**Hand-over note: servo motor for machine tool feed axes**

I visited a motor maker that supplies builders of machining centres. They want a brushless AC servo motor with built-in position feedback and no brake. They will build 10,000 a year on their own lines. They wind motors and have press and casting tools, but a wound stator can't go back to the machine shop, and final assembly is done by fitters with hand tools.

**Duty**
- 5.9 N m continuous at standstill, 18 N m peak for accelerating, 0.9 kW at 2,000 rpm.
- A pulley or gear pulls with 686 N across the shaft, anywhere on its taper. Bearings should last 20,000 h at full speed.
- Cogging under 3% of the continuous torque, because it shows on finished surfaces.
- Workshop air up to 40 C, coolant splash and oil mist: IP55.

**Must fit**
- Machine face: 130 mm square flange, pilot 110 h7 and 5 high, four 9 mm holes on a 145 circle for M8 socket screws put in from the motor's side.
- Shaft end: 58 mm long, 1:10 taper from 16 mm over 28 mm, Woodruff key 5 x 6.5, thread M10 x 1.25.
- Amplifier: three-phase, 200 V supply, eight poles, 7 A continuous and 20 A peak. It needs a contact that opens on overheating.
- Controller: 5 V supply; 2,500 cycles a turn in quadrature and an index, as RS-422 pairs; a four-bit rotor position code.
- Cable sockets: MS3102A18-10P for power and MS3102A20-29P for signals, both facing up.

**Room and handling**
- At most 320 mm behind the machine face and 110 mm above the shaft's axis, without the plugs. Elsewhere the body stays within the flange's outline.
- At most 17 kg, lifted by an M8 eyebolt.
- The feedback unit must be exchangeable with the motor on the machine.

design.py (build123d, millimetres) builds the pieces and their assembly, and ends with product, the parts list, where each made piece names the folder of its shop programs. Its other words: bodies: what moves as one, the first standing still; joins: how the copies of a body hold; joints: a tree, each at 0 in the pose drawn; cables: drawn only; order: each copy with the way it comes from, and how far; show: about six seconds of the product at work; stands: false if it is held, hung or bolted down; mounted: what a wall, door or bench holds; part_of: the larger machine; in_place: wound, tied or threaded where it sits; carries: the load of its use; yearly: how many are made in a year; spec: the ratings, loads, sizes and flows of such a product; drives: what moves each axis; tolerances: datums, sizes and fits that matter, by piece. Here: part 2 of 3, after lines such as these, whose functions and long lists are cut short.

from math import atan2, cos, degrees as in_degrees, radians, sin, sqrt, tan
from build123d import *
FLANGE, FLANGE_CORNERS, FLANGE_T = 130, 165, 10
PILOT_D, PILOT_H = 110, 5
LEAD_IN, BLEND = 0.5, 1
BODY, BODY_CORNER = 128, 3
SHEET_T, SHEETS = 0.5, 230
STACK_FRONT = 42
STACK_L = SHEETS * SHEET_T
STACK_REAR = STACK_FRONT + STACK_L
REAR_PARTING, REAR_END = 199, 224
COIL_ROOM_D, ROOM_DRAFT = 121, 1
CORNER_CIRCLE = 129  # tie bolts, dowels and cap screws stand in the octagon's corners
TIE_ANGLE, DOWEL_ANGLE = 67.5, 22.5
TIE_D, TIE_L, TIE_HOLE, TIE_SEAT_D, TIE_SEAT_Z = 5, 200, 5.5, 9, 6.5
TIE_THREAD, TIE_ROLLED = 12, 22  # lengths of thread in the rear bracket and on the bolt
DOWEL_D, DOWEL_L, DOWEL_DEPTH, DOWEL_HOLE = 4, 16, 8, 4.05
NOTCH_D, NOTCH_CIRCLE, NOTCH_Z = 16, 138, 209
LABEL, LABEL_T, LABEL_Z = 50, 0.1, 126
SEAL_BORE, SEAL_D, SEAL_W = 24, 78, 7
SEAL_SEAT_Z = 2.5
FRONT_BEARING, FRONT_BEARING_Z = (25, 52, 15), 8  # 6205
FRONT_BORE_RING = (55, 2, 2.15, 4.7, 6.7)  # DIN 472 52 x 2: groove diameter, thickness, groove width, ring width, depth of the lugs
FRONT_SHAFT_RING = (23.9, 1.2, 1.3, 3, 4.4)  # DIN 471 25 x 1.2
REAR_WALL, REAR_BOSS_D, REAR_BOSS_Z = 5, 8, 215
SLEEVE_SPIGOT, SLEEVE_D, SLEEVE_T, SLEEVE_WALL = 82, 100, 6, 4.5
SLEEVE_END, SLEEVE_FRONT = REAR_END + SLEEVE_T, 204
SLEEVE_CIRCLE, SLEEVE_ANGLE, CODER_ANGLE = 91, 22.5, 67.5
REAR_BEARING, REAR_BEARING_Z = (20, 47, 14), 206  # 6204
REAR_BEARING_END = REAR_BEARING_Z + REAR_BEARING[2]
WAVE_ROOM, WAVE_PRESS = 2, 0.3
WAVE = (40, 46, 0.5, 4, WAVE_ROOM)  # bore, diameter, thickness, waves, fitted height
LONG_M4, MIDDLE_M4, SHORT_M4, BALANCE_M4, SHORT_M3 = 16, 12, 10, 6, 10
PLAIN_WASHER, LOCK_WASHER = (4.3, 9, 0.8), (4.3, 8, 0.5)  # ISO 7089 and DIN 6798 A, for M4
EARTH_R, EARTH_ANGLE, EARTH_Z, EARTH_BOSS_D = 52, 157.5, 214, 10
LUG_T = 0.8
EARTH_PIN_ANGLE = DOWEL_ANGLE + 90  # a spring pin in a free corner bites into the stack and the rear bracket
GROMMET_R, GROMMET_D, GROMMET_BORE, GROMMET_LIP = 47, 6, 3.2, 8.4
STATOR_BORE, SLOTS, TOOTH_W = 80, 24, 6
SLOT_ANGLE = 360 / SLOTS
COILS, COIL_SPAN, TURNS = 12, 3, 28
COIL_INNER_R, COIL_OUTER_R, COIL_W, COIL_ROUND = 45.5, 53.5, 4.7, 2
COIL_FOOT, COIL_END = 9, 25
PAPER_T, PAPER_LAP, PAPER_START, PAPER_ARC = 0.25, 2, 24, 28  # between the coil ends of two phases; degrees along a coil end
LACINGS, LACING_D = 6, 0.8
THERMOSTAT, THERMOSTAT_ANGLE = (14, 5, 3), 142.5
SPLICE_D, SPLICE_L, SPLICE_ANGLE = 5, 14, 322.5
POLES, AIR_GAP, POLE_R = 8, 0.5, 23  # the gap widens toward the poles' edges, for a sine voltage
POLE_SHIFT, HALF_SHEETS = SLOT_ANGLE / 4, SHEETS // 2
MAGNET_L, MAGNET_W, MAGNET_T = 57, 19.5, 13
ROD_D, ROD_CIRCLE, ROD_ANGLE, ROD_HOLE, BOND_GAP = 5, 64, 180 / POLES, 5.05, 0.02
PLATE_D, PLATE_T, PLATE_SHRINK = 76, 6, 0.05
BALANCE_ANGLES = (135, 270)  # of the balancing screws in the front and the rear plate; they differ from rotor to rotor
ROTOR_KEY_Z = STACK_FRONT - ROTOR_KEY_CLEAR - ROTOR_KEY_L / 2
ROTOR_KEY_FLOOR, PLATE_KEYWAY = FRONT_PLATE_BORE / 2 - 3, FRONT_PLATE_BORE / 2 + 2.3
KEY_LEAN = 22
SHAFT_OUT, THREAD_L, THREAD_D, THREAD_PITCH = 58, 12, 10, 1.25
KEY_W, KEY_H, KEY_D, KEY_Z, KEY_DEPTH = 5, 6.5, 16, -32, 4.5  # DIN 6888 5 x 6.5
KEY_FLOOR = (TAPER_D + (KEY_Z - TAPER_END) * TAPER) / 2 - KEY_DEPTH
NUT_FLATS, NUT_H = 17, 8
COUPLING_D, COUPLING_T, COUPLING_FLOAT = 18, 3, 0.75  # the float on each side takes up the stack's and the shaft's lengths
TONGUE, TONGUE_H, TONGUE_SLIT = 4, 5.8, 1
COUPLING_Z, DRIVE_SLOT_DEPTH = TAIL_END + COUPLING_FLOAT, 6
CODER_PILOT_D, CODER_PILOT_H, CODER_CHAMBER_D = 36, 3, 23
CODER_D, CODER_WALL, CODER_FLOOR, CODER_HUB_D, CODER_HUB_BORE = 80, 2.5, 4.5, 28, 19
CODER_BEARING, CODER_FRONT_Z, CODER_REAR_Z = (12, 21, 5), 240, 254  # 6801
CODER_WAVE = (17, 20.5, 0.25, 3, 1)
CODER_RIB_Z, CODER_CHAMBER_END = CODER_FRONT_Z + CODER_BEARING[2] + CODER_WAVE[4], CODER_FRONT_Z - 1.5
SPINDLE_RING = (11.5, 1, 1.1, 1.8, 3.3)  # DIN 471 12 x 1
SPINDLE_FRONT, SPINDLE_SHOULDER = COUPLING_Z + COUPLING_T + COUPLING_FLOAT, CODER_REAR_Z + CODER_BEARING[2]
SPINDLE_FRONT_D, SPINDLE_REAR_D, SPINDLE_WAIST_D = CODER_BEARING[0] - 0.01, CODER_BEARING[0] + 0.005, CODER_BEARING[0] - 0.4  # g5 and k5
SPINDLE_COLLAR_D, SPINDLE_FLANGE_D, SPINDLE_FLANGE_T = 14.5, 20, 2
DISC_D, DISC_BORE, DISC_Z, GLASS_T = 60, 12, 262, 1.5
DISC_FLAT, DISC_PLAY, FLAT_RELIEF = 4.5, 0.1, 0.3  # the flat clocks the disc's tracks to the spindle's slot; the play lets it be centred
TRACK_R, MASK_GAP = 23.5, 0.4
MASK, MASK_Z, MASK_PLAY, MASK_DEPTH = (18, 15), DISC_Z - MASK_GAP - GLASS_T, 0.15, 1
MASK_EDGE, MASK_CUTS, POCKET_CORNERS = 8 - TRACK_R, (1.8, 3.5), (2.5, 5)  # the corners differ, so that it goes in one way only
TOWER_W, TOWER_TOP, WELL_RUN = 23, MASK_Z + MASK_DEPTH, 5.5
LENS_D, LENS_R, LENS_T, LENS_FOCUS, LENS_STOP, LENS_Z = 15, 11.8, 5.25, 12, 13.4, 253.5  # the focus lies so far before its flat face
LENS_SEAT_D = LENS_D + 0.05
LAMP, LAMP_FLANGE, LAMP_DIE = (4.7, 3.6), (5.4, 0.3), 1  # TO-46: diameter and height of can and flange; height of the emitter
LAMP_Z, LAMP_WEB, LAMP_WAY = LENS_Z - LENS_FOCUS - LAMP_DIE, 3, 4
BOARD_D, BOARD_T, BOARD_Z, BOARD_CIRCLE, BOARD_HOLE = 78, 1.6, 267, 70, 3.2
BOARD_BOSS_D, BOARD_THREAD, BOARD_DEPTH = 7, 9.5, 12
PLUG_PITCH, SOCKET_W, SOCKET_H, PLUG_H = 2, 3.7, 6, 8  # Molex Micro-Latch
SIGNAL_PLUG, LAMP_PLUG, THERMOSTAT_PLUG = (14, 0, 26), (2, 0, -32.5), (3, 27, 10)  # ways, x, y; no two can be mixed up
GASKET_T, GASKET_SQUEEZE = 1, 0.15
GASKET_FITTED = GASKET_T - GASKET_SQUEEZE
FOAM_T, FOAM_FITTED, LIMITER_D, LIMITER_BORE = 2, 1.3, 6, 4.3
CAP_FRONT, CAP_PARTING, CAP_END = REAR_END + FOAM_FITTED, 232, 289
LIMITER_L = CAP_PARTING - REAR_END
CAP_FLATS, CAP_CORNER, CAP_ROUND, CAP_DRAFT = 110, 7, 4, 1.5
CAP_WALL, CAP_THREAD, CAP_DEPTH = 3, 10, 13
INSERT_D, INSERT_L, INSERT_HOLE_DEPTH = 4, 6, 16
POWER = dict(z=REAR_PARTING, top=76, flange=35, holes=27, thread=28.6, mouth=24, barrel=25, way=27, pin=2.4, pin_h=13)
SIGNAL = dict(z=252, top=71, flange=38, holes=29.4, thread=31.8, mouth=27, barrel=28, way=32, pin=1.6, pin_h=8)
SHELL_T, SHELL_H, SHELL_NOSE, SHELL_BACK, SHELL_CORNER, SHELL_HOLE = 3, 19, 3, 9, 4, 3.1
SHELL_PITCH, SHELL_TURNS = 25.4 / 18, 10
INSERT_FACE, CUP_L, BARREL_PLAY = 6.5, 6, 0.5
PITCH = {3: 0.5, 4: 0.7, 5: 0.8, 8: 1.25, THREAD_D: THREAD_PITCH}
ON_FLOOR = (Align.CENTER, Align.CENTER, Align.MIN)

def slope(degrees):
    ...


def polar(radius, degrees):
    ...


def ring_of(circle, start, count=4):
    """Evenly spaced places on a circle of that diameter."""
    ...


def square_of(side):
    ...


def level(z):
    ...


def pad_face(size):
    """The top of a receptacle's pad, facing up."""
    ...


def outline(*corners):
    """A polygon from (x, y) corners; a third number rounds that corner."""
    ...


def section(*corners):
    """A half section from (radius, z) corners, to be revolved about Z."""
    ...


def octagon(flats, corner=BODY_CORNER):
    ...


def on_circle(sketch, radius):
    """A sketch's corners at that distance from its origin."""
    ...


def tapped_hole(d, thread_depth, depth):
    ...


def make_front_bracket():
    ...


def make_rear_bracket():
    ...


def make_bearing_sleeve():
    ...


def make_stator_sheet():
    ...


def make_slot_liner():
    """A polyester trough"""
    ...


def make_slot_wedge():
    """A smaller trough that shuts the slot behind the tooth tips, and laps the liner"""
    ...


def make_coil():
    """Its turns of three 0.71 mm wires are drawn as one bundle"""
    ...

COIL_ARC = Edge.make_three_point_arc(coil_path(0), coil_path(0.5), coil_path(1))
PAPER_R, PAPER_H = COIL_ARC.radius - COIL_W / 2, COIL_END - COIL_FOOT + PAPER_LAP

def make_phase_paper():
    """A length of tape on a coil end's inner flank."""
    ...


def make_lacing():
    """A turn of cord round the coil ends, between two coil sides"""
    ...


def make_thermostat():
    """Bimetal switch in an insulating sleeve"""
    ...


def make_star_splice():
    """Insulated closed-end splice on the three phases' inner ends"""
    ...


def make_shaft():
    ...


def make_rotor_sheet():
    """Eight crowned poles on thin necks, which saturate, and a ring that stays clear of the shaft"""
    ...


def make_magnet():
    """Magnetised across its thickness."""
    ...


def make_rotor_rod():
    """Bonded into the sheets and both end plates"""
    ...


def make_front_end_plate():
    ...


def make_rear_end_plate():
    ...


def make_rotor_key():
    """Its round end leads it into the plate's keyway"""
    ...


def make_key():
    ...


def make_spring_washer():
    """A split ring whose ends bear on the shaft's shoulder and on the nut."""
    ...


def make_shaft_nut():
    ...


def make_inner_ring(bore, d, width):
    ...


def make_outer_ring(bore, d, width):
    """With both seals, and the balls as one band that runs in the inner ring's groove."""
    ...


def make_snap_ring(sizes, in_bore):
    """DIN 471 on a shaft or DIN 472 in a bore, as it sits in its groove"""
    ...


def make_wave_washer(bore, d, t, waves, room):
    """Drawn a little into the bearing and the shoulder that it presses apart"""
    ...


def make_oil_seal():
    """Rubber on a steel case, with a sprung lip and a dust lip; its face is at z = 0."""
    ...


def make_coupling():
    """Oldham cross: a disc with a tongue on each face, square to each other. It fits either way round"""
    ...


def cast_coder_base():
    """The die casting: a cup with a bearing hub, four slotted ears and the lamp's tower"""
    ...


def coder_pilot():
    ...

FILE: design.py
def coder_bore():
    """(radius, z) through the hub: the front bearing's seat, the rib and the rear bearing's seat."""
    bearing, throat = (CODER_BEARING[1] + BOND_GAP) / 2, CODER_HUB_BORE / 2
    return [(bearing + LEAD_IN, CODER_CHAMBER_END), (bearing, CODER_CHAMBER_END + 1), (bearing, CODER_RIB_Z), (throat, CODER_RIB_Z),
            (throat, CODER_REAR_Z), (bearing, CODER_REAR_Z), (bearing, TOWER_TOP - LEAD_IN), (bearing + LEAD_IN, TOWER_TOP)]


def mask_pocket():
    """Corners of the pocket; the mask is pushed against its inner and its right wall while the adhesive sets."""
    right, (small, large) = MASK[0] / 2, POCKET_CORNERS
    left, end = -right - MASK_PLAY, MASK_EDGE - MASK[1] - small
    return [(right, end, small), (right, MASK_EDGE, small), (left, MASK_EDGE, large), (left, end, small)]


def make_coder_base():
    with BuildPart() as base:
        add(cast_coder_base())
        revolve(section((0, SLEEVE_END - CODER_PILOT_H), *coder_pilot(), (SLEEVE_D / 2, SLEEVE_END), (SLEEVE_D / 2, BOARD_Z), (0, BOARD_Z)), Axis.Z, mode=Mode.INTERSECT)
        revolve(section((0, CODER_CHAMBER_END), *coder_bore(), (0, TOWER_TOP)), Axis.Z, mode=Mode.SUBTRACT)
        extrude(level(MASK_Z) * outline(*mask_pocket()), MASK_DEPTH, mode=Mode.SUBTRACT)
        with Locations((0, -TRACK_R, LENS_Z)):
            Cylinder(LENS_SEAT_D / 2, MASK_Z - LENS_Z, align=ON_FLOOR, mode=Mode.SUBTRACT)
        with Locations(*((x, y, BOARD_Z) for x, y in ring_of(BOARD_CIRCLE, 45))):
            add(tapped_hole(3, BOARD_THREAD, BOARD_DEPTH), mode=Mode.SUBTRACT)
    return base.part


def spindle_outside():
    """(radius, z) from the slotted end to the disc's flange."""
    front, rear, waist, collar = SPINDLE_FRONT_D / 2, SPINDLE_REAR_D / 2, SPINDLE_WAIST_D / 2, SPINDLE_COLLAR_D / 2
    return [(front - LEAD_IN, SPINDLE_FRONT), (front, SPINDLE_FRONT + LEAD_IN), (front, CODER_RIB_Z), (waist, CODER_RIB_Z + 1), (waist, CODER_REAR_Z - 1.5),
            (rear, CODER_REAR_Z - 0.5), (rear, SPINDLE_SHOULDER), (collar, SPINDLE_SHOULDER), (collar, DISC_Z - SPINDLE_FLANGE_T),
            (SPINDLE_FLANGE_D / 2, DISC_Z - SPINDLE_FLANGE_T)]


def spindle_head():
    """(radius, z) from the rear end over the disc's seat."""
    seat, end = (DISC_BORE - DISC_PLAY) / 2, DISC_Z + GLASS_T + LEAD_IN
    return [(seat - LEAD_IN, end), (seat, end - LEAD_IN), (seat, DISC_Z), (SPINDLE_FLANGE_D / 2, DISC_Z)]


def make_coder_spindle():
    """The disc's flat is parallel to the coupling's slot"""
    head, (groove, _, groove_w, *_) = spindle_head(), SPINDLE_RING
    with BuildPart() as spindle:
        revolve(section((0, SPINDLE_FRONT), *spindle_outside(), *head[::-1], (0, head[0][1])), Axis.Z)
        with Locations((0, 0, CODER_FRONT_Z - groove_w)):
            add(make_ring(groove, SPINDLE_FLANGE_D, groove_w), mode=Mode.SUBTRACT)
        with Locations((0, 0, SPINDLE_FRONT)):
            Box(COUPLING_D, TONGUE, DRIVE_SLOT_DEPTH, align=ON_FLOOR, mode=Mode.SUBTRACT)
        with Locations((0, DISC_FLAT - DISC_PLAY / 2, DISC_Z - FLAT_RELIEF)):
            Box(SPINDLE_FLANGE_D, SPINDLE_FLANGE_D, DISC_BORE, align=(Align.CENTER, Align.MIN, Align.MIN), mode=Mode.SUBTRACT)
    return spindle.part


def make_code_disc():
    """Chrome on glass, laid out from the flat in its bore: 2,500 lines, a coded index, four commutation tracks and a clear one"""
    with BuildSketch() as bore:
        Circle(DISC_BORE / 2)
        with Locations((0, DISC_FLAT)):
            Rectangle(DISC_BORE, DISC_BORE, align=(Align.CENTER, Align.MIN), mode=Mode.SUBTRACT)
    with BuildPart() as disc:
        Cylinder(DISC_D / 2, GLASS_T, align=ON_FLOOR)
        extrude(bore.sketch, GLASS_T, mode=Mode.SUBTRACT)
    return disc.part


def make_mask():
    """A window for each sensor, diced within 0.02 of its pattern."""
    half, (right, left) = MASK[0] / 2, MASK_CUTS
    with BuildPart() as mask:
        extrude(outline((half, -MASK[1]), (half, -right), (half - right, 0), (left - half, 0), (-half, -left), (-half, -MASK[1])), GLASS_T)
    return mask.part


def make_lens():
    """Plano-convex."""
    rim = LENS_D / 2
    edge = LENS_T - LENS_R + sqrt(LENS_R ** 2 - rim ** 2)
    with BuildPart() as lens:
        with BuildSketch(Plane.XZ):
            with BuildLine():
                Polyline((0, LENS_T), (0, 0), (rim - 0.3, 0), (rim, 0.3), (rim, edge))
                RadiusArc((0, LENS_T), (rim, edge), LENS_R)
            make_face()
        revolve(axis=Axis.Z)
    return lens.part


def make_lamp():
    """An infrared diode in a metal can with a flat window"""
    (can, height), (flange, t) = LAMP, LAMP_FLANGE
    with BuildPart() as lamp:
        revolve(section((0, 0), (flange / 2, 0), (flange / 2, t), (can / 2, t), (can / 2, height, 0.3), (0, height)), Axis.Z)
        Box(3, 0.5, 4, align=(Align.CENTER, Align.CENTER, Align.MAX))
    return lamp.part


def make_coder_board():
    with BuildPart() as board:
        Cylinder(BOARD_D / 2, BOARD_T, align=ON_FLOOR)
        with Locations(*ring_of(BOARD_CIRCLE, 45)):
            Hole(BOARD_HOLE / 2)
    return board.part


def plug_length(ways):
    return (ways + 0.4) * PLUG_PITCH


def make_socket(ways):
    """A header."""
    with BuildPart() as socket:
        Box(plug_length(ways) + 1.2, SOCKET_W, SOCKET_H, align=ON_FLOOR)
        with Locations((0, 0, 1.5)):
            Box(plug_length(ways), SOCKET_W - 1, SOCKET_H, align=ON_FLOOR, mode=Mode.SUBTRACT)
            with Locations((0, SOCKET_W / 2)):
                Box(plug_length(ways) - 3, 2, SOCKET_H, align=ON_FLOOR, mode=Mode.SUBTRACT)
    return socket.part


def make_plug(ways):
    """A crimp housing with its key"""
    with BuildPart() as plug:
        with Locations((0, 0, 1.5)):
            Box(plug_length(ways), SOCKET_W - 1, PLUG_H - 1.5, align=ON_FLOOR)
            with Locations((0, (SOCKET_W - 1) / 2)):
                Box(plug_length(ways) - 3.2, 1, PLUG_H - 1.5, align=ON_FLOOR)
        with Locations((0, 0, SOCKET_H + 0.8)):
            Box(plug_length(ways) + 1, SOCKET_W, PLUG_H - SOCKET_H - 0.8, align=ON_FLOOR)
    return plug.part


# ======================================================================== Cap, gaskets, receptacles and label


def signal_way():
    """What the cap's slide cores: the way for the signal receptacle and the holes of its four inserts"""
    top, screws_r, between = pad_face(SIGNAL), SIGNAL["holes"] / sqrt(2), SIGNAL["holes"] - 2 * INSERT_D
    with BuildPart() as way:
        with BuildSketch(top) as mouth:
            with PolarLocations(0, 2, angular_range=180):
                RectangleRounded(SIGNAL["way"], between, 1)
            fillet(on_circle(mouth, between / sqrt(2)), INSERT_D)
        extrude(amount=CAP_FLATS / 2 - 2 * CAP_WALL - SIGNAL["top"], taper=1)
        with BuildSketch(top):
            with PolarLocations(screws_r, 4, 45):
                Circle(INSERT_D / 2)
        extrude(amount=-INSERT_L)
        with BuildSketch(top.offset(-INSERT_L)):
            with PolarLocations(screws_r, 4, 45):
                Circle(INSERT_D / 2 - 0.1)
        extrude(amount=INSERT_L - INSERT_HOLE_DEPTH, taper=1)
    return way.part


def cap_room():
    """The inside of the cap"""
    flats = CAP_FLATS - 2 * CAP_WALL + 2 * (CAP_PARTING - CAP_FRONT) * slope(CAP_DRAFT)
    with BuildPart() as room:
        extrude(level(CAP_FRONT) * octagon(flats, CAP_CORNER - CAP_WALL), CAP_END - CAP_WALL - CAP_FRONT, taper=CAP_DRAFT)
        fillet(room.faces().sort_by(Axis.Z)[-1].edges(), 1.5)
    return room.part


def pad_relief():
    """Deepens the rim's groove where the pad stands behind it"""
    with BuildPart() as relief:
        with BuildSketch(level(CAP_PARTING - CAP_WALL)):
            with Locations((0, (CAP_FLATS + BODY) / 4 - CAP_WALL / 2)):
                RectangleRounded(SIGNAL["way"] + 2, 5, 1)
        extrude(amount=CAP_WALL + 1, taper=CAP_DRAFT)
    return relief.part


def make_cap():
    """Parted behind its rim."""
    half, back = SIGNAL["flange"] / 2, SIGNAL["z"] - CAP_PARTING
    root = half + (half + back) * slope(1)
    with BuildPart() as cap:
        extrude(level(CAP_PARTING) * octagon(CAP_FLATS, CAP_CORNER), CAP_END - CAP_PARTING, taper=CAP_DRAFT)
        fillet(cap.faces().sort_by(Axis.Z)[-1].edges(), CAP_ROUND)
        extrude(level(CAP_PARTING) * octagon(BODY), CAP_FRONT - CAP_PARTING, taper=CAP_DRAFT)
        fillet(cap.faces().filter_by_position(Axis.Z, CAP_PARTING, CAP_PARTING)[0].inner_wires()[0].edges(), BLEND)
        pad = outline((-root, back), (-half, -half, SHELL_CORNER), (half, -half, SHELL_CORNER), (root, back))
        extrude(pad_face(SIGNAL) * pad, CAP_FLATS / 2 - CAP_WALL - SIGNAL["top"])
        add(cap_room(), mode=Mode.SUBTRACT)
        # The rim is cored from the front between its screw bosses
        with BuildSketch(level(CAP_FRONT)):
            add(octagon(BODY - 2 * CAP_WALL))
            add(octagon(CAP_FLATS + 0.5, CAP_CORNER), mode=Mode.SUBTRACT)
            with PolarLocations(CORNER_CIRCLE / 2, 4, DOWEL_ANGLE):
                Rectangle(20, LIMITER_D + 4, mode=Mode.SUBTRACT)
        extrude(amount=CAP_PARTING - CAP_WALL - CAP_FRONT, taper=CAP_DRAFT, mode=Mode.SUBTRACT)
        add(pad_relief(), mode=Mode.SUBTRACT)
        with Locations(*((x, y, CAP_FRONT) for x, y in ring_of(CORNER_CIRCLE, DOWEL_ANGLE))):
            Cylinder(LIMITER_D / 2, CAP_PARTING - CAP_FRONT, align=ON_FLOOR, mode=Mode.SUBTRACT)
        add(signal_way(), mode=Mode.SUBTRACT)
    return cap.part


CAP_GASKET_BORE = CAP_FLATS - 2 * CAP_WALL + 0.5


def make_cap_gasket():
    """Closed-cell foam, which follows the moulded rim; the limiters set its squeeze."""
    with BuildPart() as gasket:
        with BuildSketch():
            add(octagon(BODY))
            add(octagon(CAP_GASKET_BORE), mode=Mode.SUBTRACT)
            with Locations(*ring_of(CORNER_CIRCLE, DOWEL_ANGLE)):
                Circle(LIMITER_D / 2, mode=Mode.SUBTRACT)
        extrude(amount=FOAM_T)
    return gasket.part


def flange_outline(size, bore):
    with BuildSketch() as sketch:
        RectangleRounded(size["flange"], size["flange"], SHELL_CORNER)
        Circle(bore / 2, mode=Mode.SUBTRACT)
        with Locations(*square_of(size["holes"])):
            Circle(SHELL_HOLE / 2, mode=Mode.SUBTRACT)
    return sketch.sketch


def make_pad_gasket(size):
    with BuildPart() as gasket:
        extrude(flange_outline(size, size["barrel"] + BARREL_PLAY), GASKET_T)
    return gasket.part


def make_power_gasket():
    return make_pad_gasket(POWER)


def make_signal_gasket():
    return make_pad_gasket(SIGNAL)


def make_shell(size):
    """A box receptacle's shell, with its flange's underside at z = 0."""
    thread, mouth, barrel, top = size["thread"] / 2, size["mouth"] / 2, size["barrel"] / 2, SHELL_T + SHELL_H
    nose, foot = thread - 0.9, top - SHELL_NOSE
    bore, lowest = barrel - 1.5, foot - 0.9 - SHELL_TURNS * SHELL_PITCH
    # The coupling thread's turns are drawn as rings
    turns = [(thread - depth * SHELL_PITCH, lowest + (k + rise) * SHELL_PITCH) for k in range(SHELL_TURNS) for depth, rise in ((0, 0.2), (0.55, 0.6), (0, 1))]
    with BuildPart() as shell:
        extrude(flange_outline(size, 2 * bore), SHELL_T)
        revolve(section((bore, -SHELL_BACK), (barrel, -SHELL_BACK), (barrel, SHELL_T), (thread, SHELL_T), *turns, (thread, foot - 0.6), (nose, foot), (nose, top - 0.4),
                        (nose - 0.4, top), (mouth, top), (mouth, INSERT_FACE), (bore, INSERT_FACE)), Axis.Z)
        with Locations((0, -mouth, INSERT_FACE)):
            Box(2.4, 2, top - INSERT_FACE - 1, align=ON_FLOOR)  # polarising key
    return shell.part


POWER_PINS = square_of(8.6)
POWER_PIN = dict(zip("CBAD", POWER_PINS))  # insert 18-10: on the pins' face, A to D run clockwise from the key
SIGNAL_PINS = ring_of(18, 0, 12) + ring_of(8, 90, 5)


def make_insulator(size, pins):
    with BuildPart() as insulator:
        with BuildSketch(level(-SHELL_BACK)):
            Circle(size["barrel"] / 2 - 1.5)
            with Locations(*pins):
                Circle(size["pin"] / 2, mode=Mode.SUBTRACT)
        extrude(amount=SHELL_BACK + INSERT_FACE)
    return insulator.part


def make_contact(size):
    """A pin with a solder cup."""
    pin, tip, cup = size["pin"] / 2, INSERT_FACE + size["pin_h"], -SHELL_BACK - CUP_L
    with BuildPart() as contact:
        revolve(section((0, cup), (pin + 0.4, cup), (pin + 0.4, -SHELL_BACK), (pin, -SHELL_BACK), (pin, tip, pin - 0.2), (0, tip)), Axis.Z)
    return contact.part


def make_label():
    """The rating plate's film, without its print."""
    with BuildPart() as label:
        with BuildSketch():
            RectangleRounded(LABEL, LABEL, 1)
        extrude(amount=LABEL_T)
    return label.part


# ======================================================================== Small bought parts


def socket_of(d):
    """The key and depth of an ISO 4762 head's socket."""
    return d - 1, 0.55 * d


def cap_screw_section(d, length):
    head, tip = 0.75 * d + 0.5, 0.12 * d
    return [(0, -length), (d / 2 - tip, -length), (d / 2, tip - length), (d / 2, 0), (head, 0), (head, 0.9 * d), (head - 0.08 * d, d), (0, d)]


def make_cap_screw(d, length):
    """ISO 4762"""
    key, depth = socket_of(d)
    with BuildPart() as screw:
        revolve(section(*cap_screw_section(d, length)), Axis.Z)
        with BuildSketch(level(d)):
            RegularPolygon(key / 2, 6, major_radius=False)
        extrude(amount=-depth, mode=Mode.SUBTRACT)
    return screw.part


def make_tie_bolt():
    """Longer than any stock screw, so it is headed from wire; head and socket as ISO 4762."""
    return make_cap_screw(TIE_D, TIE_L)


def make_pan_screw(length):
    """ISO 7045 M3"""
    with BuildPart() as screw:
        revolve(section((0, -length), (1.15, -length), (1.5, 0.35 - length), (1.5, 0), (2.8, 0), (2.8, 2.4, 1.3), (0, 2.4)), Axis.Z)
        with Locations((0, 0, 1)):
            Box(3, 0.6, 2, align=ON_FLOOR, mode=Mode.SUBTRACT)
            Box(0.6, 3, 2, align=ON_FLOOR, mode=Mode.SUBTRACT)
    return screw.part


def make_ring(bore, d, length):
    """A washer or a compression limiter, without its teeth or knurl."""
    with BuildPart() as ring:
        Cylinder(d / 2, length, align=ON_FLOOR)
        Hole(bore / 2)
    return ring.part


def make_dowel():
    with BuildPart() as dowel:
        Cylinder(DOWEL_D / 2, DOWEL_L, align=ON_FLOOR)
        chamfer(dowel.edges().filter_by(GeomType.CIRCLE), 0.4)
    return dowel.part


def make_earth_pin():
    """A slotted spring pin, as it sits in the stack's hole"""
    outer, inner = DOWEL_HOLE / 2, DOWEL_HOLE / 2 - 0.8
    with BuildPart() as pin:
        revolve(section((inner, 0), (outer - 0.3, 0), (outer, 0.7), (outer, DOWEL_L - 0.7), (outer - 0.3, DOWEL_L), (inner, DOWEL_L)), Axis.Z)
        Box(DOWEL_D, 0.3, DOWEL_L, align=(Align.MIN, Align.CENTER, Align.MIN), mode=Mode.SUBTRACT)
    return pin.part


def make_insert():
    with BuildPart() as insert:
        Cylinder(INSERT_D / 2, INSERT_L, align=(Align.CENTER, Align.CENTER, Align.MAX))
        Hole(3 / 2)
    return insert.part


LUG_L = 14


def make_earth_lug():
    """Crimp ring terminal"""
    with BuildPart() as lug:
        with BuildSketch():
            Circle(4)
            Rectangle(LUG_L, 4, align=(Align.MIN, Align.CENTER))
            Circle(4.3 / 2, mode=Mode.SUBTRACT)
        extrude(amount=LUG_T)
        with BuildSketch(Plane.YZ.offset(LUG_L)):
            with Locations((0, 2.2)):
                Circle(2.1)
        extrude(amount=-6)
    return lug.part


def make_grommet():
    bore, waist, lip = GROMMET_BORE / 2, GROMMET_D / 2, GROMMET_LIP / 2
    with BuildPart() as grommet:
        revolve(section((bore, -1.5), (lip, -1.5, 0.8), (lip, 0), (waist, 0), (waist, REAR_WALL), (lip, REAR_WALL), (lip, REAR_WALL + 1.5, 0.8),
                        (bore, REAR_WALL + 1.5)), Axis.Z)
    return grommet.part


# ======================================================================== Places

MOTOR = Location(Plane(origin=(0, 0, FLANGE / 2), x_dir=(-1, 0, 0), z_dir=(0, 1, 0)))
ROTOR = MOTOR * Rot(Z=-KEY_LEAN)
FORWARD = Rot(X=180)
POWER_SEAT = Location(pad_face(POWER)) * Pos(Z=GASKET_FITTED)
SIGNAL_SEAT = Location(pad_face(SIGNAL)) * Pos(Z=GASKET_FITTED)
EARTH_SEAT = Rot(Z=EARTH_ANGLE) * Pos(EARTH_R, 0, EARTH_Z) * FORWARD
LUG_SEAT = EARTH_SEAT * Rot(Z=125)
COIL_TOP, COIL_MIDDLE_R = STACK_REAR + COIL_END, (COIL_INNER_R + COIL_OUTER_R) / 2
THERMOSTAT_SEAT = Rot(Z=THERMOSTAT_ANGLE) * Pos(COIL_MIDDLE_R, 0, COIL_TOP)
SPLICE_SEAT = Rot(Z=SPLICE_ANGLE) * Pos(COIL_MIDDLE_R, 0, COIL_TOP)
BOARD_TOP = BOARD_Z + BOARD_T
SIGNAL_WAYS, LAMP_WAYS, THERMOSTAT_WAYS = (plug[0] for plug in (SIGNAL_PLUG, LAMP_PLUG, THERMOSTAT_PLUG))
LACING_ANGLES = [3.5 * SLOT_ANGLE + 360 / LACINGS * k for k in range(LACINGS)]
SHEET_LEVELS = [STACK_FRONT + k * SHEET_T for k in range(SHEETS)]
CODER_BEARING_LEVELS = (CODER_FRONT_Z, CODER_REAR_Z)
FRONT_HALF, REAR_HALF = ROTOR * Rot(Z=-POLE_SHIFT), ROTOR * Rot(Z=POLE_SHIFT)
ROTOR_SHEET_SEATS = [FRONT_HALF * Pos(Z=z) for z in SHEET_LEVELS[:HALF_SHEETS]] + [REAR_HALF * Pos(Z=z + SHEET_T) * FORWARD for z in SHEET_LEVELS[HALF_SHEETS:]]
MAGNET_ROWS = (FRONT_HALF * Pos(Z=STACK_FRONT), REAR_HALF * Pos(Z=SHEET_LEVELS[HALF_SHEETS]))
BALANCE_SEATS = (ROTOR * Pos(*polar(ROD_CIRCLE / 2, BALANCE_ANGLES[0]), STACK_FRONT - PLATE_T) * FORWARD, ROTOR * Pos(*polar(ROD_CIRCLE / 2, BALANCE_ANGLES[1]), STACK_REAR + PLATE_T))
COIL_START = COIL_ARC.start_point() - COIL_ARC.arc_center
PAPER_SEAT = Pos(COIL_ARC.arc_center) * Rot(Z=in_degrees(atan2(COIL_START.Y, COIL_START.X)) + PAPER_START)
PAPER_LEVELS = (STACK_FRONT - COIL_END, COIL_TOP - PAPER_H)

if __name__ == "__main__":
    stator_sheet, rotor_sheet, liner, wedge = make_stator_sheet(), make_rotor_sheet(), make_slot_liner(), make_slot_wedge()
    coil, paper, lacing, magnet, rod = make_coil(), make_phase_paper(), make_lacing(), make_magnet(), make_rotor_rod()
    tie_bolt, long_m4, short_m4 = make_tie_bolt(), make_cap_screw(4, LONG_M4), make_cap_screw(4, SHORT_M4)
    middle_m4, washer, limiter = make_cap_screw(4, MIDDLE_M4), make_ring(*PLAIN_WASHER), make_ring(LIMITER_BORE, LIMITER_D, LIMITER_L)
    pan_screw, balance_m4, dowel, insert = make_pan_screw(SHORT_M3), make_cap_screw(4, BALANCE_M4), make_dowel(), make_insert()
    coder_inner, coder_outer = make_inner_ring(*CODER_BEARING), make_outer_ring(*CODER_BEARING)
    power_pin, signal_pin = make_contact(POWER), make_contact(SIGNAL)

    assembly = Compound(children=[
        MOTOR * make_front_bracket(),  # Front bracket-1
        MOTOR * make_rear_bracket(),  # Rear bracket-1
        *[MOTOR * Pos(Z=z) * stator_sheet for z in SHEET_LEVELS],  # Stator sheet
        *[MOTOR * Rot(Z=k * SLOT_ANGLE) * Pos(Z=STACK_FRONT) * liner for k in range(SLOTS)],  # Slot liner
        *[MOTOR * Rot(Z=k * SLOT_ANGLE) * Pos(Z=STACK_FRONT) * wedge for k in range(SLOTS)],  # Slot wedge
        *[MOTOR * Rot(Z=k * 360 / COILS) * Pos(Z=STACK_FRONT + STACK_L / 2) * coil for k in range(COILS)],  # Stator coil
        *[MOTOR * Rot(Z=k * 360 / COILS) * Pos(Z=z) * PAPER_SEAT * paper for z in PAPER_LEVELS for k in range(COILS)],  # Phase paper
        *[MOTOR * Rot(Z=a) * end * lacing for end in (Pos(Z=STACK_FRONT) * FORWARD, Pos(Z=STACK_REAR)) for a in LACING_ANGLES],  # Lacing
        MOTOR * THERMOSTAT_SEAT * make_thermostat(),  # Thermostat-1
        MOTOR * SPLICE_SEAT * make_star_splice(),  # Star splice-1
        *[MOTOR * Pos(x, y, z - DOWEL_L / 2) * dowel for z in (STACK_FRONT, STACK_REAR) for x, y in ring_of(CORNER_CIRCLE, DOWEL_ANGLE, 2)],  # Dowel
        *[MOTOR * Pos(x, y, TIE_SEAT_Z) * FORWARD * tie_bolt for x, y in ring_of(CORNER_CIRCLE, TIE_ANGLE)],  # Tie bolt
        MOTOR * Rot(Z=EARTH_PIN_ANGLE) * Pos(CORNER_CIRCLE / 2, 0, STACK_REAR - DOWEL_L / 2) * make_earth_pin(),  # Earth pin-1
        MOTOR * LUG_SEAT * make_earth_lug(),  # Earth lug-1
        MOTOR * EARTH_SEAT * Pos(Z=LUG_T) * make_ring(*LOCK_WASHER),  # Earth washer-1
        MOTOR * EARTH_SEAT * Pos(Z=LUG_T + LOCK_WASHER[2]) * short_m4,  # Earth screw-1
        MOTOR * Pos(0, GROMMET_R, REAR_END - REAR_WALL) * make_grommet(),  # Grommet-1
        MOTOR * Pos(0, BODY / 2, LABEL_Z) * Rot(X=-90) * make_label(),  # Label-1
        MOTOR * Pos(Z=SEAL_SEAT_Z - SEAL_W) * Rot(Z=32) * make_oil_seal(),  # Oil seal-1
        MOTOR * Pos(Z=FRONT_BEARING_Z) * make_outer_ring(*FRONT_BEARING),  # Front bearing outer ring-1
        MOTOR * Pos(Z=FRONT_BEARING_Z) * make_inner_ring(*FRONT_BEARING),  # Front bearing inner ring-1
        MOTOR * Pos(Z=FRONT_BEARING_Z) * FORWARD * make_snap_ring(FRONT_BORE_RING, True),  # Front bore snap ring-1
        ROTOR * Pos(Z=FRONT_BEARING_Z) * FORWARD * make_snap_ring(FRONT_SHAFT_RING, False),  # Front shaft snap ring-1
        MOTOR * Pos(Z=REAR_BEARING_Z) * make_outer_ring(*REAR_BEARING),  # Rear bearing outer ring-1
        MOTOR * Pos(Z=REAR_BEARING_Z) * make_inner_ring(*REAR_BEARING),  # Rear bearing inner ring-1
        MOTOR * Pos(Z=REAR_BEARING_END - WAVE_PRESS / 2) * make_wave_washer(*WAVE),  # Wave washer-1
        MOTOR * make_bearing_sleeve(),  # Bearing sleeve-1
        *[MOTOR * Pos(x, y, SLEEVE_END) * middle_m4 for x, y in ring_of(SLEEVE_CIRCLE, SLEEVE_ANGLE)],  # Sleeve screw
        ROTOR * make_shaft(),  # Shaft-1
        *[seat * rotor_sheet for seat in ROTOR_SHEET_SEATS],  # Rotor sheet
        *[row * Rot(Z=k * 360 / POLES) * magnet for row in MAGNET_ROWS for k in range(POLES)],  # Rotor magnet
        *[ROTOR * Pos(x, y, STACK_FRONT - PLATE_T) * rod for x, y in ring_of(ROD_CIRCLE, ROD_ANGLE, POLES)],  # Rotor rod
        ROTOR * Pos(Z=STACK_FRONT - PLATE_T) * make_front_end_plate(),  # Front end plate-1
        ROTOR * Pos(Z=STACK_REAR) * make_rear_end_plate(),  # Rear end plate-1
        *[seat * washer for seat in BALANCE_SEATS],  # Balancing washer
        *[seat * Pos(Z=PLAIN_WASHER[2]) * balance_m4 for seat in BALANCE_SEATS],  # Balancing screw
        ROTOR * Pos(ROTOR_KEY_FLOOR, 0, ROTOR_KEY_Z) * make_rotor_key(),  # Rotor key-1
        ROTOR * Pos(0, KEY_FLOOR, KEY_Z) * make_key(),  # Key-1
        ROTOR * Pos(Z=NUT_H - SHAFT_OUT) * Rot(Z=20) * make_spring_washer(),  # Spring washer-1
        ROTOR * Pos(Z=-SHAFT_OUT) * Rot(Z=30) * make_shaft_nut(),  # Shaft nut-1
        ROTOR * Pos(Z=COUPLING_Z) * make_coupling(),  # Coupling-1
        MOTOR * make_coder_base(),  # Encoder base-1
        *[MOTOR * Pos(x, y, SLEEVE_END + CODER_FLOOR) * washer for x, y in ring_of(SLEEVE_CIRCLE, CODER_ANGLE)],  # Encoder washer
        *[MOTOR * Pos(x, y, SLEEVE_END + CODER_FLOOR + PLAIN_WASHER[2]) * short_m4 for x, y in ring_of(SLEEVE_CIRCLE, CODER_ANGLE)],  # Encoder screw
        *[MOTOR * Pos(Z=z) * coder_outer for z in CODER_BEARING_LEVELS],  # Encoder bearing outer ring
        *[MOTOR * Pos(Z=z) * coder_inner for z in CODER_BEARING_LEVELS],  # Encoder bearing inner ring
        MOTOR * Pos(Z=CODER_FRONT_Z + CODER_BEARING[2] - WAVE_PRESS / 2) * make_wave_washer(*CODER_WAVE),  # Encoder wave washer-1
        ROTOR * Pos(Z=CODER_FRONT_Z) * FORWARD * make_snap_ring(SPINDLE_RING, False),  # Spindle snap ring-1
        ROTOR * make_coder_spindle(),  # Encoder spindle-1
        ROTOR * Pos(Z=DISC_Z) * make_code_disc(),  # Code disc-1
        MOTOR * Pos(0, MASK_EDGE, MASK_Z) * make_mask(),  # Mask-1
        MOTOR * Pos(0, -TRACK_R, LENS_Z) * make_lens(),  # Lens-1
        MOTOR * Pos(0, -TRACK_R, LAMP_Z) * make_lamp(),  # Lamp-1
        MOTOR * Pos(Z=BOARD_Z) * make_coder_board(),  # Encoder board-1
        *[MOTOR * Pos(x, y, BOARD_TOP) * pan_screw for x, y in ring_of(BOARD_CIRCLE, 45)],  # Board screw
        MOTOR * Pos(*SIGNAL_PLUG[1:], BOARD_TOP) * make_socket(SIGNAL_WAYS),  # Signal socket-1
        MOTOR * Pos(*SIGNAL_PLUG[1:], BOARD_TOP) * make_plug(SIGNAL_WAYS),  # Signal plug-1
        MOTOR * Pos(*LAMP_PLUG[1:], BOARD_TOP) * make_socket(LAMP_WAYS),  # Lamp socket-1
        MOTOR * Pos(*LAMP_PLUG[1:], BOARD_TOP) * make_plug(LAMP_WAYS),  # Lamp plug-1
        MOTOR * Pos(*THERMOSTAT_PLUG[1:], BOARD_TOP) * make_socket(THERMOSTAT_WAYS),  # Thermostat socket-1
        MOTOR * Pos(*THERMOSTAT_PLUG[1:], BOARD_TOP) * make_plug(THERMOSTAT_WAYS),  # Thermostat plug-1
        MOTOR * Pos(Z=REAR_END) * make_cap_gasket(),  # Cap gasket-1
        MOTOR * make_cap(),  # Cap-1
        *[MOTOR * Pos(x, y, REAR_END) * limiter for x, y in ring_of(CORNER_CIRCLE, DOWEL_ANGLE)],  # Limiter
        *[MOTOR * Pos(x, y, CAP_PARTING) * long_m4 for x, y in ring_of(CORNER_CIRCLE, DOWEL_ANGLE)],  # Cap screw
        *[MOTOR * Location(pad_face(SIGNAL)) * Pos(x, y) * insert for x, y in square_of(SIGNAL["holes"])],  # Insert
        MOTOR * Location(pad_face(POWER)) * make_power_gasket(),  # Power gasket-1
        MOTOR * POWER_SEAT * make_shell(POWER),  # Power receptacle-1
        MOTOR * POWER_SEAT * make_insulator(POWER, POWER_PINS),  # Power insulator-1
        *[MOTOR * POWER_SEAT * Pos(x, y) * power_pin for x, y in POWER_PINS],  # Power contact
        MOTOR * Location(pad_face(SIGNAL)) * make_signal_gasket(),  # Signal gasket-1
        MOTOR * SIGNAL_SEAT * make_shell(SIGNAL),  # Signal receptacle-1
        MOTOR * SIGNAL_SEAT * make_insulator(SIGNAL, SIGNAL_PINS),  # Signal insulator-1
        *[MOTOR * SIGNAL_SEAT * Pos(x, y) * signal_pin for x, y in SIGNAL_PINS],  # Signal contact
        *[MOTOR * seat * Pos(x, y, SHELL_T) * pan_screw for seat, size in ((POWER_SEAT, POWER), (SIGNAL_SEAT, SIGNAL)) for x, y in square_of(size["holes"])],  # Receptacle screw
    ])


# ======================================================================== Product


def world(place):
    """A point of the motor's frame, as the product stands."""
    return [round(v, 3) for v in (MOTOR * Pos(*place)).position]


def copies(name, count, first=1):
    return [f"{name}-{k}" for k in range(first, first + count)]


def one_by_one(names, way, travel):
    return [put([name], way, travel) for name in names]


def put(names, way, travel):
    return {"put": names, "from": way, "travel": travel}


def chain(names, kind):
    return [[a, b, kind] for a, b in zip(names, names[1:])]

def made(folder, material, finish, **more):
    return {"folder": folder, "material": material, "finish": finish, **more}


def thread(male, d, start, end):
    return {"male": male, "d": d, "pitch": PITCH[d], "from": list(start), "to": list(end)}


def bought(name, material, finish, grams, **more):
    return {"bought": name, "material": material, "finish": finish, "grams": grams, **more}


def fit(d, z, size, **position):
    return {"at": [0, -d / 2, z], "size": size, **position}


def pin_holes(circle, angle, count, z, d, position):
    return [{"at": [x, y, z], "d": d, "position": position} for x, y in ring_of(circle, angle, count)]


def face_at(x, y, z, place):
    return {"at": [x, y, z], "place": place}


def plate_drawing(bore):
    return drawing([(0, (bore + ROD_CIRCLE) / 4, 0), (-bore / 2, 0, PLATE_T / 2)], fit(bore, PLATE_T / 2, "H6"), *pin_holes(ROD_CIRCLE, ROD_ANGLE, POLES, PLATE_T / 2, ROD_D, 0.03))


def drawing(datums, *features):
    return {"general": "ISO 2768-mK", "datums": [list(point) for point in datums], "features": list(features)}


MOUNT_FACE_R, STACK_FACE_R = (PILOT_D + FLANGE) / 4, (COIL_ROOM_D + BODY) / 4
FRONT, REAR, UP = [0, -1, 0], [0, 1, 0], [0, 0, 1]
STATOR_SHEETS, ROTOR_SHEETS = copies("Stator sheet", SHEETS), copies("Rotor sheet", SHEETS)
LINERS, WEDGES, WINDING = copies("Slot liner", SLOTS), copies("Slot wedge", SLOTS), copies("Stator coil", COILS)
PAPERS, MAGNETS, RODS = copies("Phase paper", 2 * COILS), copies("Rotor magnet", 2 * POLES), copies("Rotor rod", POLES)
PLATES = ["Front end plate-1", "Rear end plate-1"]
PLUGGED = ("Signal", "Lamp", "Thermostat")
LACED = [2 * k + 1 for k in range(LACINGS)] * 2
POWER_UNIT = "MS3102A18-10P receptacle, 4 pins, 23 A 500 V"
SIGNAL_UNIT = "MS3102A20-29P receptacle, 17 pins"
OLIVE = "#3c4033 paint"
AHEAD, BACK, RISE, FALL = (0, 0, -1), (0, 0, 1), (0, 1, 0), (0, -1, 0)


def lead(d, colour, *stations):
    """A wire through (place, direction) stations of the motor's frame."""
    turn = Rot(MOTOR.orientation)
    return {"d": d, "finish": f"{colour} plastic",
            "through": [["stator", world(place), [round(v, 3) for v in (turn * Pos(*way)).position]] for place, way in stations]}


def cup(seat, pin):
    """Where a wire enters a receptacle's solder cup."""
    return tuple((seat * Pos(*pin, -SHELL_BACK - CUP_L)).position), RISE


def over_coils(radius, degrees, height, way=1):
    """A station above the rear coil ends, heading round the axis."""
    return (*polar(radius, degrees), COIL_TOP + height), (*polar(way, degrees + 90), 0)


def coil_start(k):
    return (*polar(COIL_INNER_R, 2 * k * SLOT_ANGLE), COIL_TOP)


def coil_finish(k):
    return (*polar(COIL_OUTER_R, (2 * k + COIL_SPAN) * SLOT_ANGLE), COIL_TOP)


def end_of(seat, x, y, z, way):
    """A station on a placed part, with its direction in that part's frame."""
    return tuple((seat * Pos(x, y, z)).position), tuple((Rot(seat.orientation) * Pos(*way)).position)


def slack(radius, degrees):
    """A bow behind the coil ends, so that the power receptacle can be lifted out and soldered."""
    return ((*polar(radius, degrees - 30), COIL_TOP + 21), BACK), over_coils(radius, degrees - 16, 29)


PHASE_D, LINK_D, SIGNAL_D, LAMP_WIRE_D = 2.4, 2, 1, 0.8
FIRST_COILS = (2, 3, 4)
PLUG_TOP, BESIDE_CODER = BOARD_TOP + PLUG_H, CODER_D / 2 + 4
PHASE_LEADS = [lead(PHASE_D, colour, (coil_start(k), BACK), *slack(radius, 2 * k * SLOT_ANGLE - turn), cup(POWER_SEAT, POWER_PIN[pin]))
               for k, radius, turn, pin, colour in zip(FIRST_COILS, (56, 52, 49), (0, 10, 20), "CAB", ("black", "red", "white"))]
COIL_LINKS = [lead(LINK_D, "yellow", (coil_finish(k), BACK), over_coils(COIL_MIDDLE_R, (2 * k + 1.5 * COIL_SPAN) * SLOT_ANGLE, 10), (coil_start(k + 3), AHEAD))
              for k in range(FIRST_COILS[0], FIRST_COILS[0] + COILS - 3)]
STAR_LEADS = [lead(LINK_D, "yellow", (coil_finish(k - 3), BACK), over_coils(COIL_OUTER_R - 2 * n, (2 * k - COIL_SPAN) * SLOT_ANGLE - 18, 13 + n, -1),
                   end_of(SPLICE_SEAT, x, SPLICE_L / 2, z, FALL)) for n, (k, (x, z)) in enumerate(zip(FIRST_COILS, ((0.9, 1.7), (0, 3.3), (-0.9, 1.7))))]
EARTH_LEAD = lead(PHASE_D, "green", end_of(LUG_SEAT, LUG_L, 0, 2.2, (1, 0, 0)), ((*polar(54, 120), COIL_TOP + 18), AHEAD), over_coils(45, 96, 9, -1),
                  cup(POWER_SEAT, POWER_PIN["D"]))
THERMOSTAT_LEADS = [lead(SIGNAL_D, "blue", end_of(THERMOSTAT_SEAT, -x, -THERMOSTAT[0] / 2, THERMOSTAT[2] / 2, FALL),
                         ((x - 16, GROMMET_R + 3, REAR_PARTING), BACK), ((x, GROMMET_R, REAR_BOSS_Z), BACK), ((x, GROMMET_R, SLEEVE_END + 4), BACK),
                         over_coils(BESIDE_CODER + x, 55, DISC_Z - COIL_TOP - 12, -1), ((*polar(BESIDE_CODER, 30 - 2 * x), PLUG_TOP), BACK),
                         ((THERMOSTAT_PLUG[1] + pin + 4, THERMOSTAT_PLUG[2] + 6, PLUG_TOP + 6), (-0.6, -0.8, 0)),
                         ((THERMOSTAT_PLUG[1] + pin, THERMOSTAT_PLUG[2], PLUG_TOP), AHEAD)) for x, pin in ((-0.6, -PLUG_PITCH), (0.6, PLUG_PITCH))]
# The harness is folded once over the board, so that the cap comes off far enough for a hand to pull its plug.
HARNESS = [lead(SIGNAL_D, colour, ((x, SIGNAL_PLUG[2], PLUG_TOP), BACK), ((x, SIGNAL_PLUG[2] - 4, PLUG_TOP + 4), FALL), ((x, 0, PLUG_TOP - 2), FALL),
                ((x, -4.5, PLUG_TOP + 2.5), BACK), ((x, 0, PLUG_TOP + 7), RISE), ((x, BESIDE_CODER - 8, PLUG_TOP + 7), RISE),
                ((x, BESIDE_CODER, PLUG_TOP - 3), AHEAD), cup(SIGNAL_SEAT, pin))
           for x, pin, colour in zip([(k - (SIGNAL_WAYS - 1) / 2) * PLUG_PITCH for k in range(SIGNAL_WAYS)], sorted(SIGNAL_PINS[:SIGNAL_WAYS]),
                                     ("red", "black", *["white", "grey"] * 5, "blue", "blue"))]
LAMP_LEADS = [lead(LAMP_WIRE_D, colour, ((x, -TRACK_R, LAMP_Z - 4), AHEAD), ((x, -TRACK_R - 5, SLEEVE_END + 1), FALL), ((x, -CODER_D / 2, SLEEVE_END + 1), FALL),
                   ((x, -BESIDE_CODER, SLEEVE_END + 6), BACK), ((x, -BESIDE_CODER, PLUG_TOP), BACK), ((x, LAMP_PLUG[2] - 6, PLUG_TOP + 5), RISE),
                   ((x, LAMP_PLUG[2], PLUG_TOP), AHEAD)) for x, colour in ((-1, "red"), (1, "black"))]

product = {
    "name": "AC servo motor, 130 mm flange, 5.9 N m, with pulse coder",
    "yearly": 10000,
    "pieces": {
        "Front bracket": made("front_bracket", "aluminium A380", "aluminium"),  # only its machined faces are bare, and its sides are painted black
        "Rear bracket": made("rear_bracket", "aluminium A380", "black paint",
                             threads=[thread(False, TIE_D, (x, y, NOTCH_Z), (x, y, NOTCH_Z - TIE_THREAD + 1)) for x, y in ring_of(CORNER_CIRCLE, TIE_ANGLE)]),
        "Tie bolt": made("tie_bolt", "bolt steel 23MnB4", "blackened steel", threads=[thread(True, TIE_D, (0, 0, -TIE_L), (0, 0, TIE_ROLLED - TIE_L))]),
        "Bearing sleeve": made("bearing_sleeve", "aluminium A380", "aluminium"),
        "Stator sheet": made("stator_sheet", "electrical steel M400-50A", "black paint"),  # only the finished stack's outside is painted
        "Slot liner": made("slot_liner", "PET", "white plastic"),
        "Slot wedge": made("slot_wedge", "PET", "white plastic"),
        "Shaft": made("shaft", "steel C45", "steel"),
        "Rotor sheet": made("rotor_sheet", "electrical steel M400-50A", "steel"),
        "Rotor rod": made("rotor_rod", "stainless steel 304", "stainless steel"),
        "Front end plate": made("front_end_plate", "stainless steel 304", "stainless steel"),
        "Rear end plate": made("rear_end_plate", "stainless steel 304", "stainless steel"),
        "Coupling": made("coupling", "acetal (POM)", "white plastic"),
        "Encoder base": made("coder_base", "aluminium A380", "aluminium"),
        "Encoder spindle": made("coder_spindle", "stainless steel 303", "stainless steel"),
        "Encoder board": made("coder_board", "FR4", "green plastic"),
        "Cap": made("cap", "PBT-GF30", "#d8262c plastic"),
        "Cap gasket": made("cap_gasket", "foam", "black rubber"),
        "Power gasket": made("power_gasket", "rubber NBR", "black rubber"),
        "Signal gasket": made("signal_gasket", "rubber NBR", "black rubber"),
        "Label": made("label", "PET", "#dfe000 plastic"),
        "Stator coil": bought(f"enamelled copper wire, class F, {TURNS} turns of 3 x 0.71 mm", "copper", "copper", 119),
        "Phase paper": bought(f"insulating paper tape, polyester laminate (DMD), class F, {PAPER_T} x {PAPER_H}, off the roll", "PET", "white plastic", 0.1, flexible=True),
        "Lacing": bought("polyester lacing cord", "polyester cord", "white plastic", 0.1, flexible=True),
        "Thermostat": bought("bimetal thermostat, opens at 130 C, 250 V 2 A", "plastic", "white plastic", 2),
        "Star splice": bought("insulated closed-end crimp splice, 6 mm2", "copper", "white plastic", 2),
        # The magnets are ground blocks, magnetised in the finished rotor.
        "Rotor magnet": bought(f"ferrite magnet Y40, 0.45 T, {MAGNET_L} x {MAGNET_W} x {MAGNET_T}", "ferrite", "#3a3a3c paint", 71),
        "Rotor key": bought("parallel key DIN 6885 A 5 x 5 x 12", "steel", "steel", 2),
        "Balancing screw": {"bought": f"ISO4762 M4x{BALANCE_M4}", "finish": "stainless steel"},
        "Balancing washer": {"bought": "ISO7089 M4"},
        "Dowel": {"bought": f"ISO2338 {DOWEL_D}x{DOWEL_L}"},
        "Earth pin": bought(f"slotted spring pin ISO 8752 {DOWEL_D} x {DOWEL_L}", "spring steel", "zinc steel", 1),
        "Earth lug": bought("crimp ring terminal, M4, 2 mm2", "copper", "tin", 1),
        # The earth screw's boss and the earth pin's holes are bare. Every other screw and the tie bolts go in with thread lock
        "Earth washer": bought("serrated lock washer DIN 6798 A 4.3", "spring steel", "zinc steel", 0.15),
        "Earth screw": {"bought": f"ISO4762 M4x{SHORT_M4}"},
        "Grommet": bought("rubber grommet for a 6 mm hole", "rubber NBR", "black rubber", 0.4),
        "Oil seal": bought("oil seal 24 x 78 x 7, NBR on steel, sprung lip", "rubber NBR", "#2c2a29 rubber", 38),  # no stock size: a seal maker's special
        "Front bearing outer ring": {"bought": "BEARING 6205"},
        "Front bearing inner ring": {"bought": "BEARING 6205"},
        "Rear bearing outer ring": {"bought": "BEARING 6204"},
        "Rear bearing inner ring": {"bought": "BEARING 6204"},
        "Encoder bearing outer ring": {"bought": "BEARING 6801"},
        "Encoder bearing inner ring": {"bought": "BEARING 6801"},
        "Front bore snap ring": bought("circlip DIN 472 52 x 2", "spring steel", "blackened steel", 8, flexible=True),
        "Front shaft snap ring": bought("circlip DIN 471 25 x 1.2", "spring steel", "blackened steel", 2, flexible=True),
        "Spindle snap ring": bought("circlip DIN 471 12 x 1", "spring steel", "blackened steel", 0.5, flexible=True),
        "Encoder wave washer": bought("wave spring washer 20.5 x 17 x 0.25 for a 21 mm bearing, 1.7 free, 25 N at 1", "spring steel", "blackened steel", 0.2, flexible=True),
        "Wave washer": bought("wave spring washer 46 x 40 x 0.5 for a 47 mm bearing, 3.8 free, 130 N at 2", "spring steel", "blackened steel", 2, flexible=True),
        "Sleeve screw": {"bought": f"ISO4762 M4x{MIDDLE_M4}"},
        "Key": bought("Woodruff key DIN 6888 5 x 6.5", "steel", "steel", 3),
        "Spring washer": bought("spring lock washer DIN 127 B10", "spring steel", "zinc steel", 3),
        "Shaft nut": bought("hexagon nut DIN 934 M10 x 1.25", "steel", "zinc steel", 11, threads=[thread(False, THREAD_D, (0, 0, 0), (0, 0, NUT_H))]),
        "Encoder washer": {"bought": "ISO7089 M4"},
        "Encoder screw": {"bought": f"ISO4762 M4x{SHORT_M4}"},
        "Code disc": bought("optical encoder disc, chrome on glass, 2500 lines, index and 4 commutation tracks", "glass", "clear", 10),
        "Mask": bought("optical encoder mask, chrome on glass", "glass", "clear", 0.8),
        "Lens": bought("plano-convex lens, N-SF11, 15 across, focal length 15", "glass", "clear", 2.5),
        "Lamp": bought("infrared LED, 850 nm, TO-46 with a flat window, 50 mA, 125 C", "steel", "clear", 0.3),
        "Board screw": {"bought": f"ISO7045 M3x{SHORT_M3}"},
        **{f"{name} socket": bought(f"Molex Micro-Latch 53253 header, {ways} ways, 2 A, 105 C", "PA6", "white plastic", round(0.1 + 0.05 * ways, 1))
           for name, ways in zip(PLUGGED, (SIGNAL_WAYS, LAMP_WAYS, THERMOSTAT_WAYS))},
        **{f"{name} plug": bought(f"Molex Micro-Latch 51065 keyed plug, {ways} ways, 2 A, 105 C", "PA6", "white plastic", round(0.1 + 0.05 * ways, 1))
           for name, ways in zip(PLUGGED, (SIGNAL_WAYS, LAMP_WAYS, THERMOSTAT_WAYS))},
        "Limiter": bought(f"knurled compression limiter for M4, {LIMITER_BORE} x {LIMITER_D} x {LIMITER_L}", "brass", "brass", 0.9),
        "Cap screw": {"bought": f"ISO4762 M4x{LONG_M4}", "finish": "blackened steel"},
        "Insert": {"bought": f"INSERT M3x{INSERT_L}"},
        "Power receptacle": bought(POWER_UNIT, "aluminium", OLIVE, 18),
        "Power insulator": bought(POWER_UNIT, "plastic", "black plastic", 9),
        "Power contact": bought(POWER_UNIT, "brass", "silver", 1.5),
        "Signal receptacle": bought(SIGNAL_UNIT, "aluminium", OLIVE, 21),
        "Signal insulator": bought(SIGNAL_UNIT, "plastic", "black plastic", 11),
        "Signal contact": bought(SIGNAL_UNIT, "brass", "silver", 0.6),
        "Receptacle screw": {"bought": f"ISO7045 M3x{SHORT_M3}", "finish": "blackened steel"},
    },
    "bodies": {
        "stator": ["Front bracket-1"],
        "rotor": ["Shaft-1", *ROTOR_SHEETS, *MAGNETS, *RODS, *PLATES, "Rotor key-1", "Key-1", "Spring washer-1", "Shaft nut-1",
                  *copies("Balancing screw", 2), *copies("Balancing washer", 2),
                  "Front bearing inner ring-1", "Rear bearing inner ring-1", "Front shaft snap ring-1", "Coupling-1", "Encoder spindle-1",
                  *copies("Encoder bearing inner ring", 2), "Spindle snap ring-1", "Code disc-1"],
    },
    "joints": [{"name": "shaft", "type": "hinge", "on": "stator", "moves": "rotor", "at": world((0, 0, 0)), "axis": FRONT}],
    "drives": [{"joint": "shaft", "by": ["Stator coil-1", "Rotor magnet-1"], "rated": 5.9, "peak": 18, "speed": 12000, "brake": False}],
    "joins": [
        # The stator's stack is pressed on a mandrel to 115 +-0.25, with a sheet more or less, and laser-welded along the four corners that
        # hold no tie bolt. The seams lie flush under the paint, and join every sheet to the earth pin.
        # The rotor's sheets carry a bonding varnish and are baked under pressure; winding and rotor core are dipped and baked.
        # Liners, magnets and rods are held along the whole stack, not by its first sheet alone
        *chain(STATOR_SHEETS, "weld"),
        *chain(ROTOR_SHEETS, "glue"),
        *[[name, STATOR_SHEETS[0], "glue"] for name in LINERS],
        *[[wedge, liner, "glue"] for wedge, liner in zip(WEDGES, LINERS)],
        *[[coil, LINERS[2 * k], "glue"] for k, coil in enumerate(WINDING)],
        *[[paper, coil, "glue"] for paper, coil in zip(PAPERS, 2 * WINDING)],
        *[[cord, WINDING[LACED[k]], "tie"] for k, cord in enumerate(copies("Lacing", 2 * LACINGS))],
        ["Thermostat-1", WINDING[4], "glue"],
        ["Star splice-1", WINDING[10], "glue"],
        *[[name, ROTOR_SHEETS[k // POLES * HALF_SHEETS], "glue"] for k, name in enumerate(MAGNETS)],
        *[[name, other, "glue"] for name in RODS for other in (ROTOR_SHEETS[0], *PLATES)],
        [PLATES[0], ROTOR_SHEETS[0], "glue"],
        [PLATES[1], ROTOR_SHEETS[-1], "glue"],
        *[[name, "Shaft-1", "press"] for name in PLATES],  # the core is pressed home at 120 C, as it leaves the oven, and shrinks on
        *[[name, "Shaft-1", "press"] for name in ("Front bearing inner ring-1", "Rear bearing inner ring-1", "Rotor key-1", "Key-1")],
        ["Encoder bearing inner ring-2", "Encoder spindle-1", "press"],
        ["Encoder bearing outer ring-2", "Encoder base-1", "glue"],  # against creeping; the preload holds it on its shoulder
        *[[name, "Front bracket-1", "press"] for name in ("Dowel-1", "Dowel-2", "Oil seal-1")],
        *[[name, "Rear bracket-1", "press"] for name in ("Dowel-3", "Dowel-4")],
        *[["Earth pin-1", name, "press"] for name in ("Rear bracket-1", STATOR_SHEETS[-1])],
        # Sealant on the stack's faces and dowels, which keeps water out; the tie bolts carry the load
        *[[name, STATOR_SHEETS[0], "glue"] for name in ("Front bracket-1", "Dowel-1", "Dowel-2")],
        *[[name, STATOR_SHEETS[-1], "glue"] for name in ("Rear bracket-1", "Dowel-3", "Dowel-4")],
        *[[name, "Cap-1", "press"] for name in (*copies("Insert", 4), *copies("Limiter", 4))],  # knurled, and set in hot
        ["Front bore snap ring-1", "Front bracket-1", "snap"],
        ["Front shaft snap ring-1", "Shaft-1", "snap"],
        ["Spindle snap ring-1", "Encoder spindle-1", "snap"],
        ["Grommet-1", "Rear bracket-1", "snap"],
        ["Code disc-1", "Encoder spindle-1", "glue"],
        *[[name, "Encoder base-1", "glue"] for name in ("Mask-1", "Lens-1", "Lamp-1")],  # with an elastic adhesive
        *[[f"{name} socket-1", "Encoder board-1", "solder"] for name in PLUGGED],
        *[[f"{name} plug-1", f"{name} socket-1", "press"] for name in PLUGGED],  # a friction lock, pulled by hand
        ["Label-1", STATOR_SHEETS[round((LABEL_Z - STACK_FRONT) / SHEET_T)], "glue"],
    ],
    # Supply and wiring; the amplifier, its contactor and the stop button stand in the machine's cabinet.
    #   Power, 3 x 126 V, 6 A lasting and 18 A peak, from the amplifier: receptacle pins A, B, C, by 2 mm2 leads to the three phases.
    #   Warm, the winding gives 1 N m an ampere. On a 200 V supply, peak torque lasts to about 1,600 rpm. The amplifier has the fuses.
    #   Each phase has four coils in series; the last ones' outer ends meet in the star splice. Pin D is earth, to a lug on the rear bracket;
    #   the earth pin and the weld seams carry it on to every sheet of the stack, and the tie bolts to the front bracket.
    #   5 V, 0.2 A, from the controller: signal receptacle, harness, board; the board feeds the lamp with 35 mA.
    #   A, B and Z (RS-422 pairs) and four commutation bits go back through the harness to the controller's counter inputs.
    #   The thermostat's two leads pass the grommet, the board and the harness, to the amplifier's overheat input. There is no brake.
    "cables": [*PHASE_LEADS, *COIL_LINKS, *STAR_LEADS, EARTH_LEAD, *THERMOSTAT_LEADS, *HARNESS, *LAMP_LEADS],
    # Leads are soldered to each receptacle before it is screwed down. Key, slots and flat bring the code disc within 2.4 degrees of the poles;
    # the coder's ears give 2.8 each way, and it is turned in them to the winding's zero, then tightened.
    "order": [
        {"group": "stator", "steps": [
            {"put": STATOR_SHEETS[:1]},
            *one_by_one(STATOR_SHEETS[1:], REAR, 2),
            put(LINERS, REAR, STACK_L + 5),
            put(WEDGES, REAR, STACK_L + 5),  # the inserter draws wedges and coils in at one stroke
            *[{"put": [coil], "in_place": "wound"} for coil in WINDING],
            put(PAPERS[:COILS], FRONT, PAPER_H + 2),
            put(PAPERS[COILS:], REAR, PAPER_H + 2),
            {"put": copies("Lacing", 2 * LACINGS), "in_place": "tied"},
            put(["Thermostat-1", "Star splice-1"], REAR, 10),
        ]},
        {"group": "rear end", "steps": [
            {"put": ["Rear bracket-1"]},
            put(["Dowel-3", "Dowel-4", "Earth pin-1"], FRONT, 15),
            put(["Grommet-1"], REAR, 15),
            put(["Earth lug-1"], FRONT, 55),
            put(["Earth washer-1"], FRONT, 55),
            put(["Earth screw-1"], FRONT, 65),
        ]},
        {"group": "rotor core", "steps": [
            {"put": PLATES[:1]},
            put(RODS, REAR, 10),
            *one_by_one(ROTOR_SHEETS[:HALF_SHEETS], REAR, STACK_L + PLATE_T + 2),
            put(MAGNETS[:POLES], REAR, STACK_L + PLATE_T + 2),
            *one_by_one(ROTOR_SHEETS[HALF_SHEETS:], REAR, STACK_L / 2 + PLATE_T + 2),
            put(MAGNETS[POLES:], REAR, STACK_L / 2 + PLATE_T + 2),
            put(PLATES[1:], REAR, 10),
        ]},
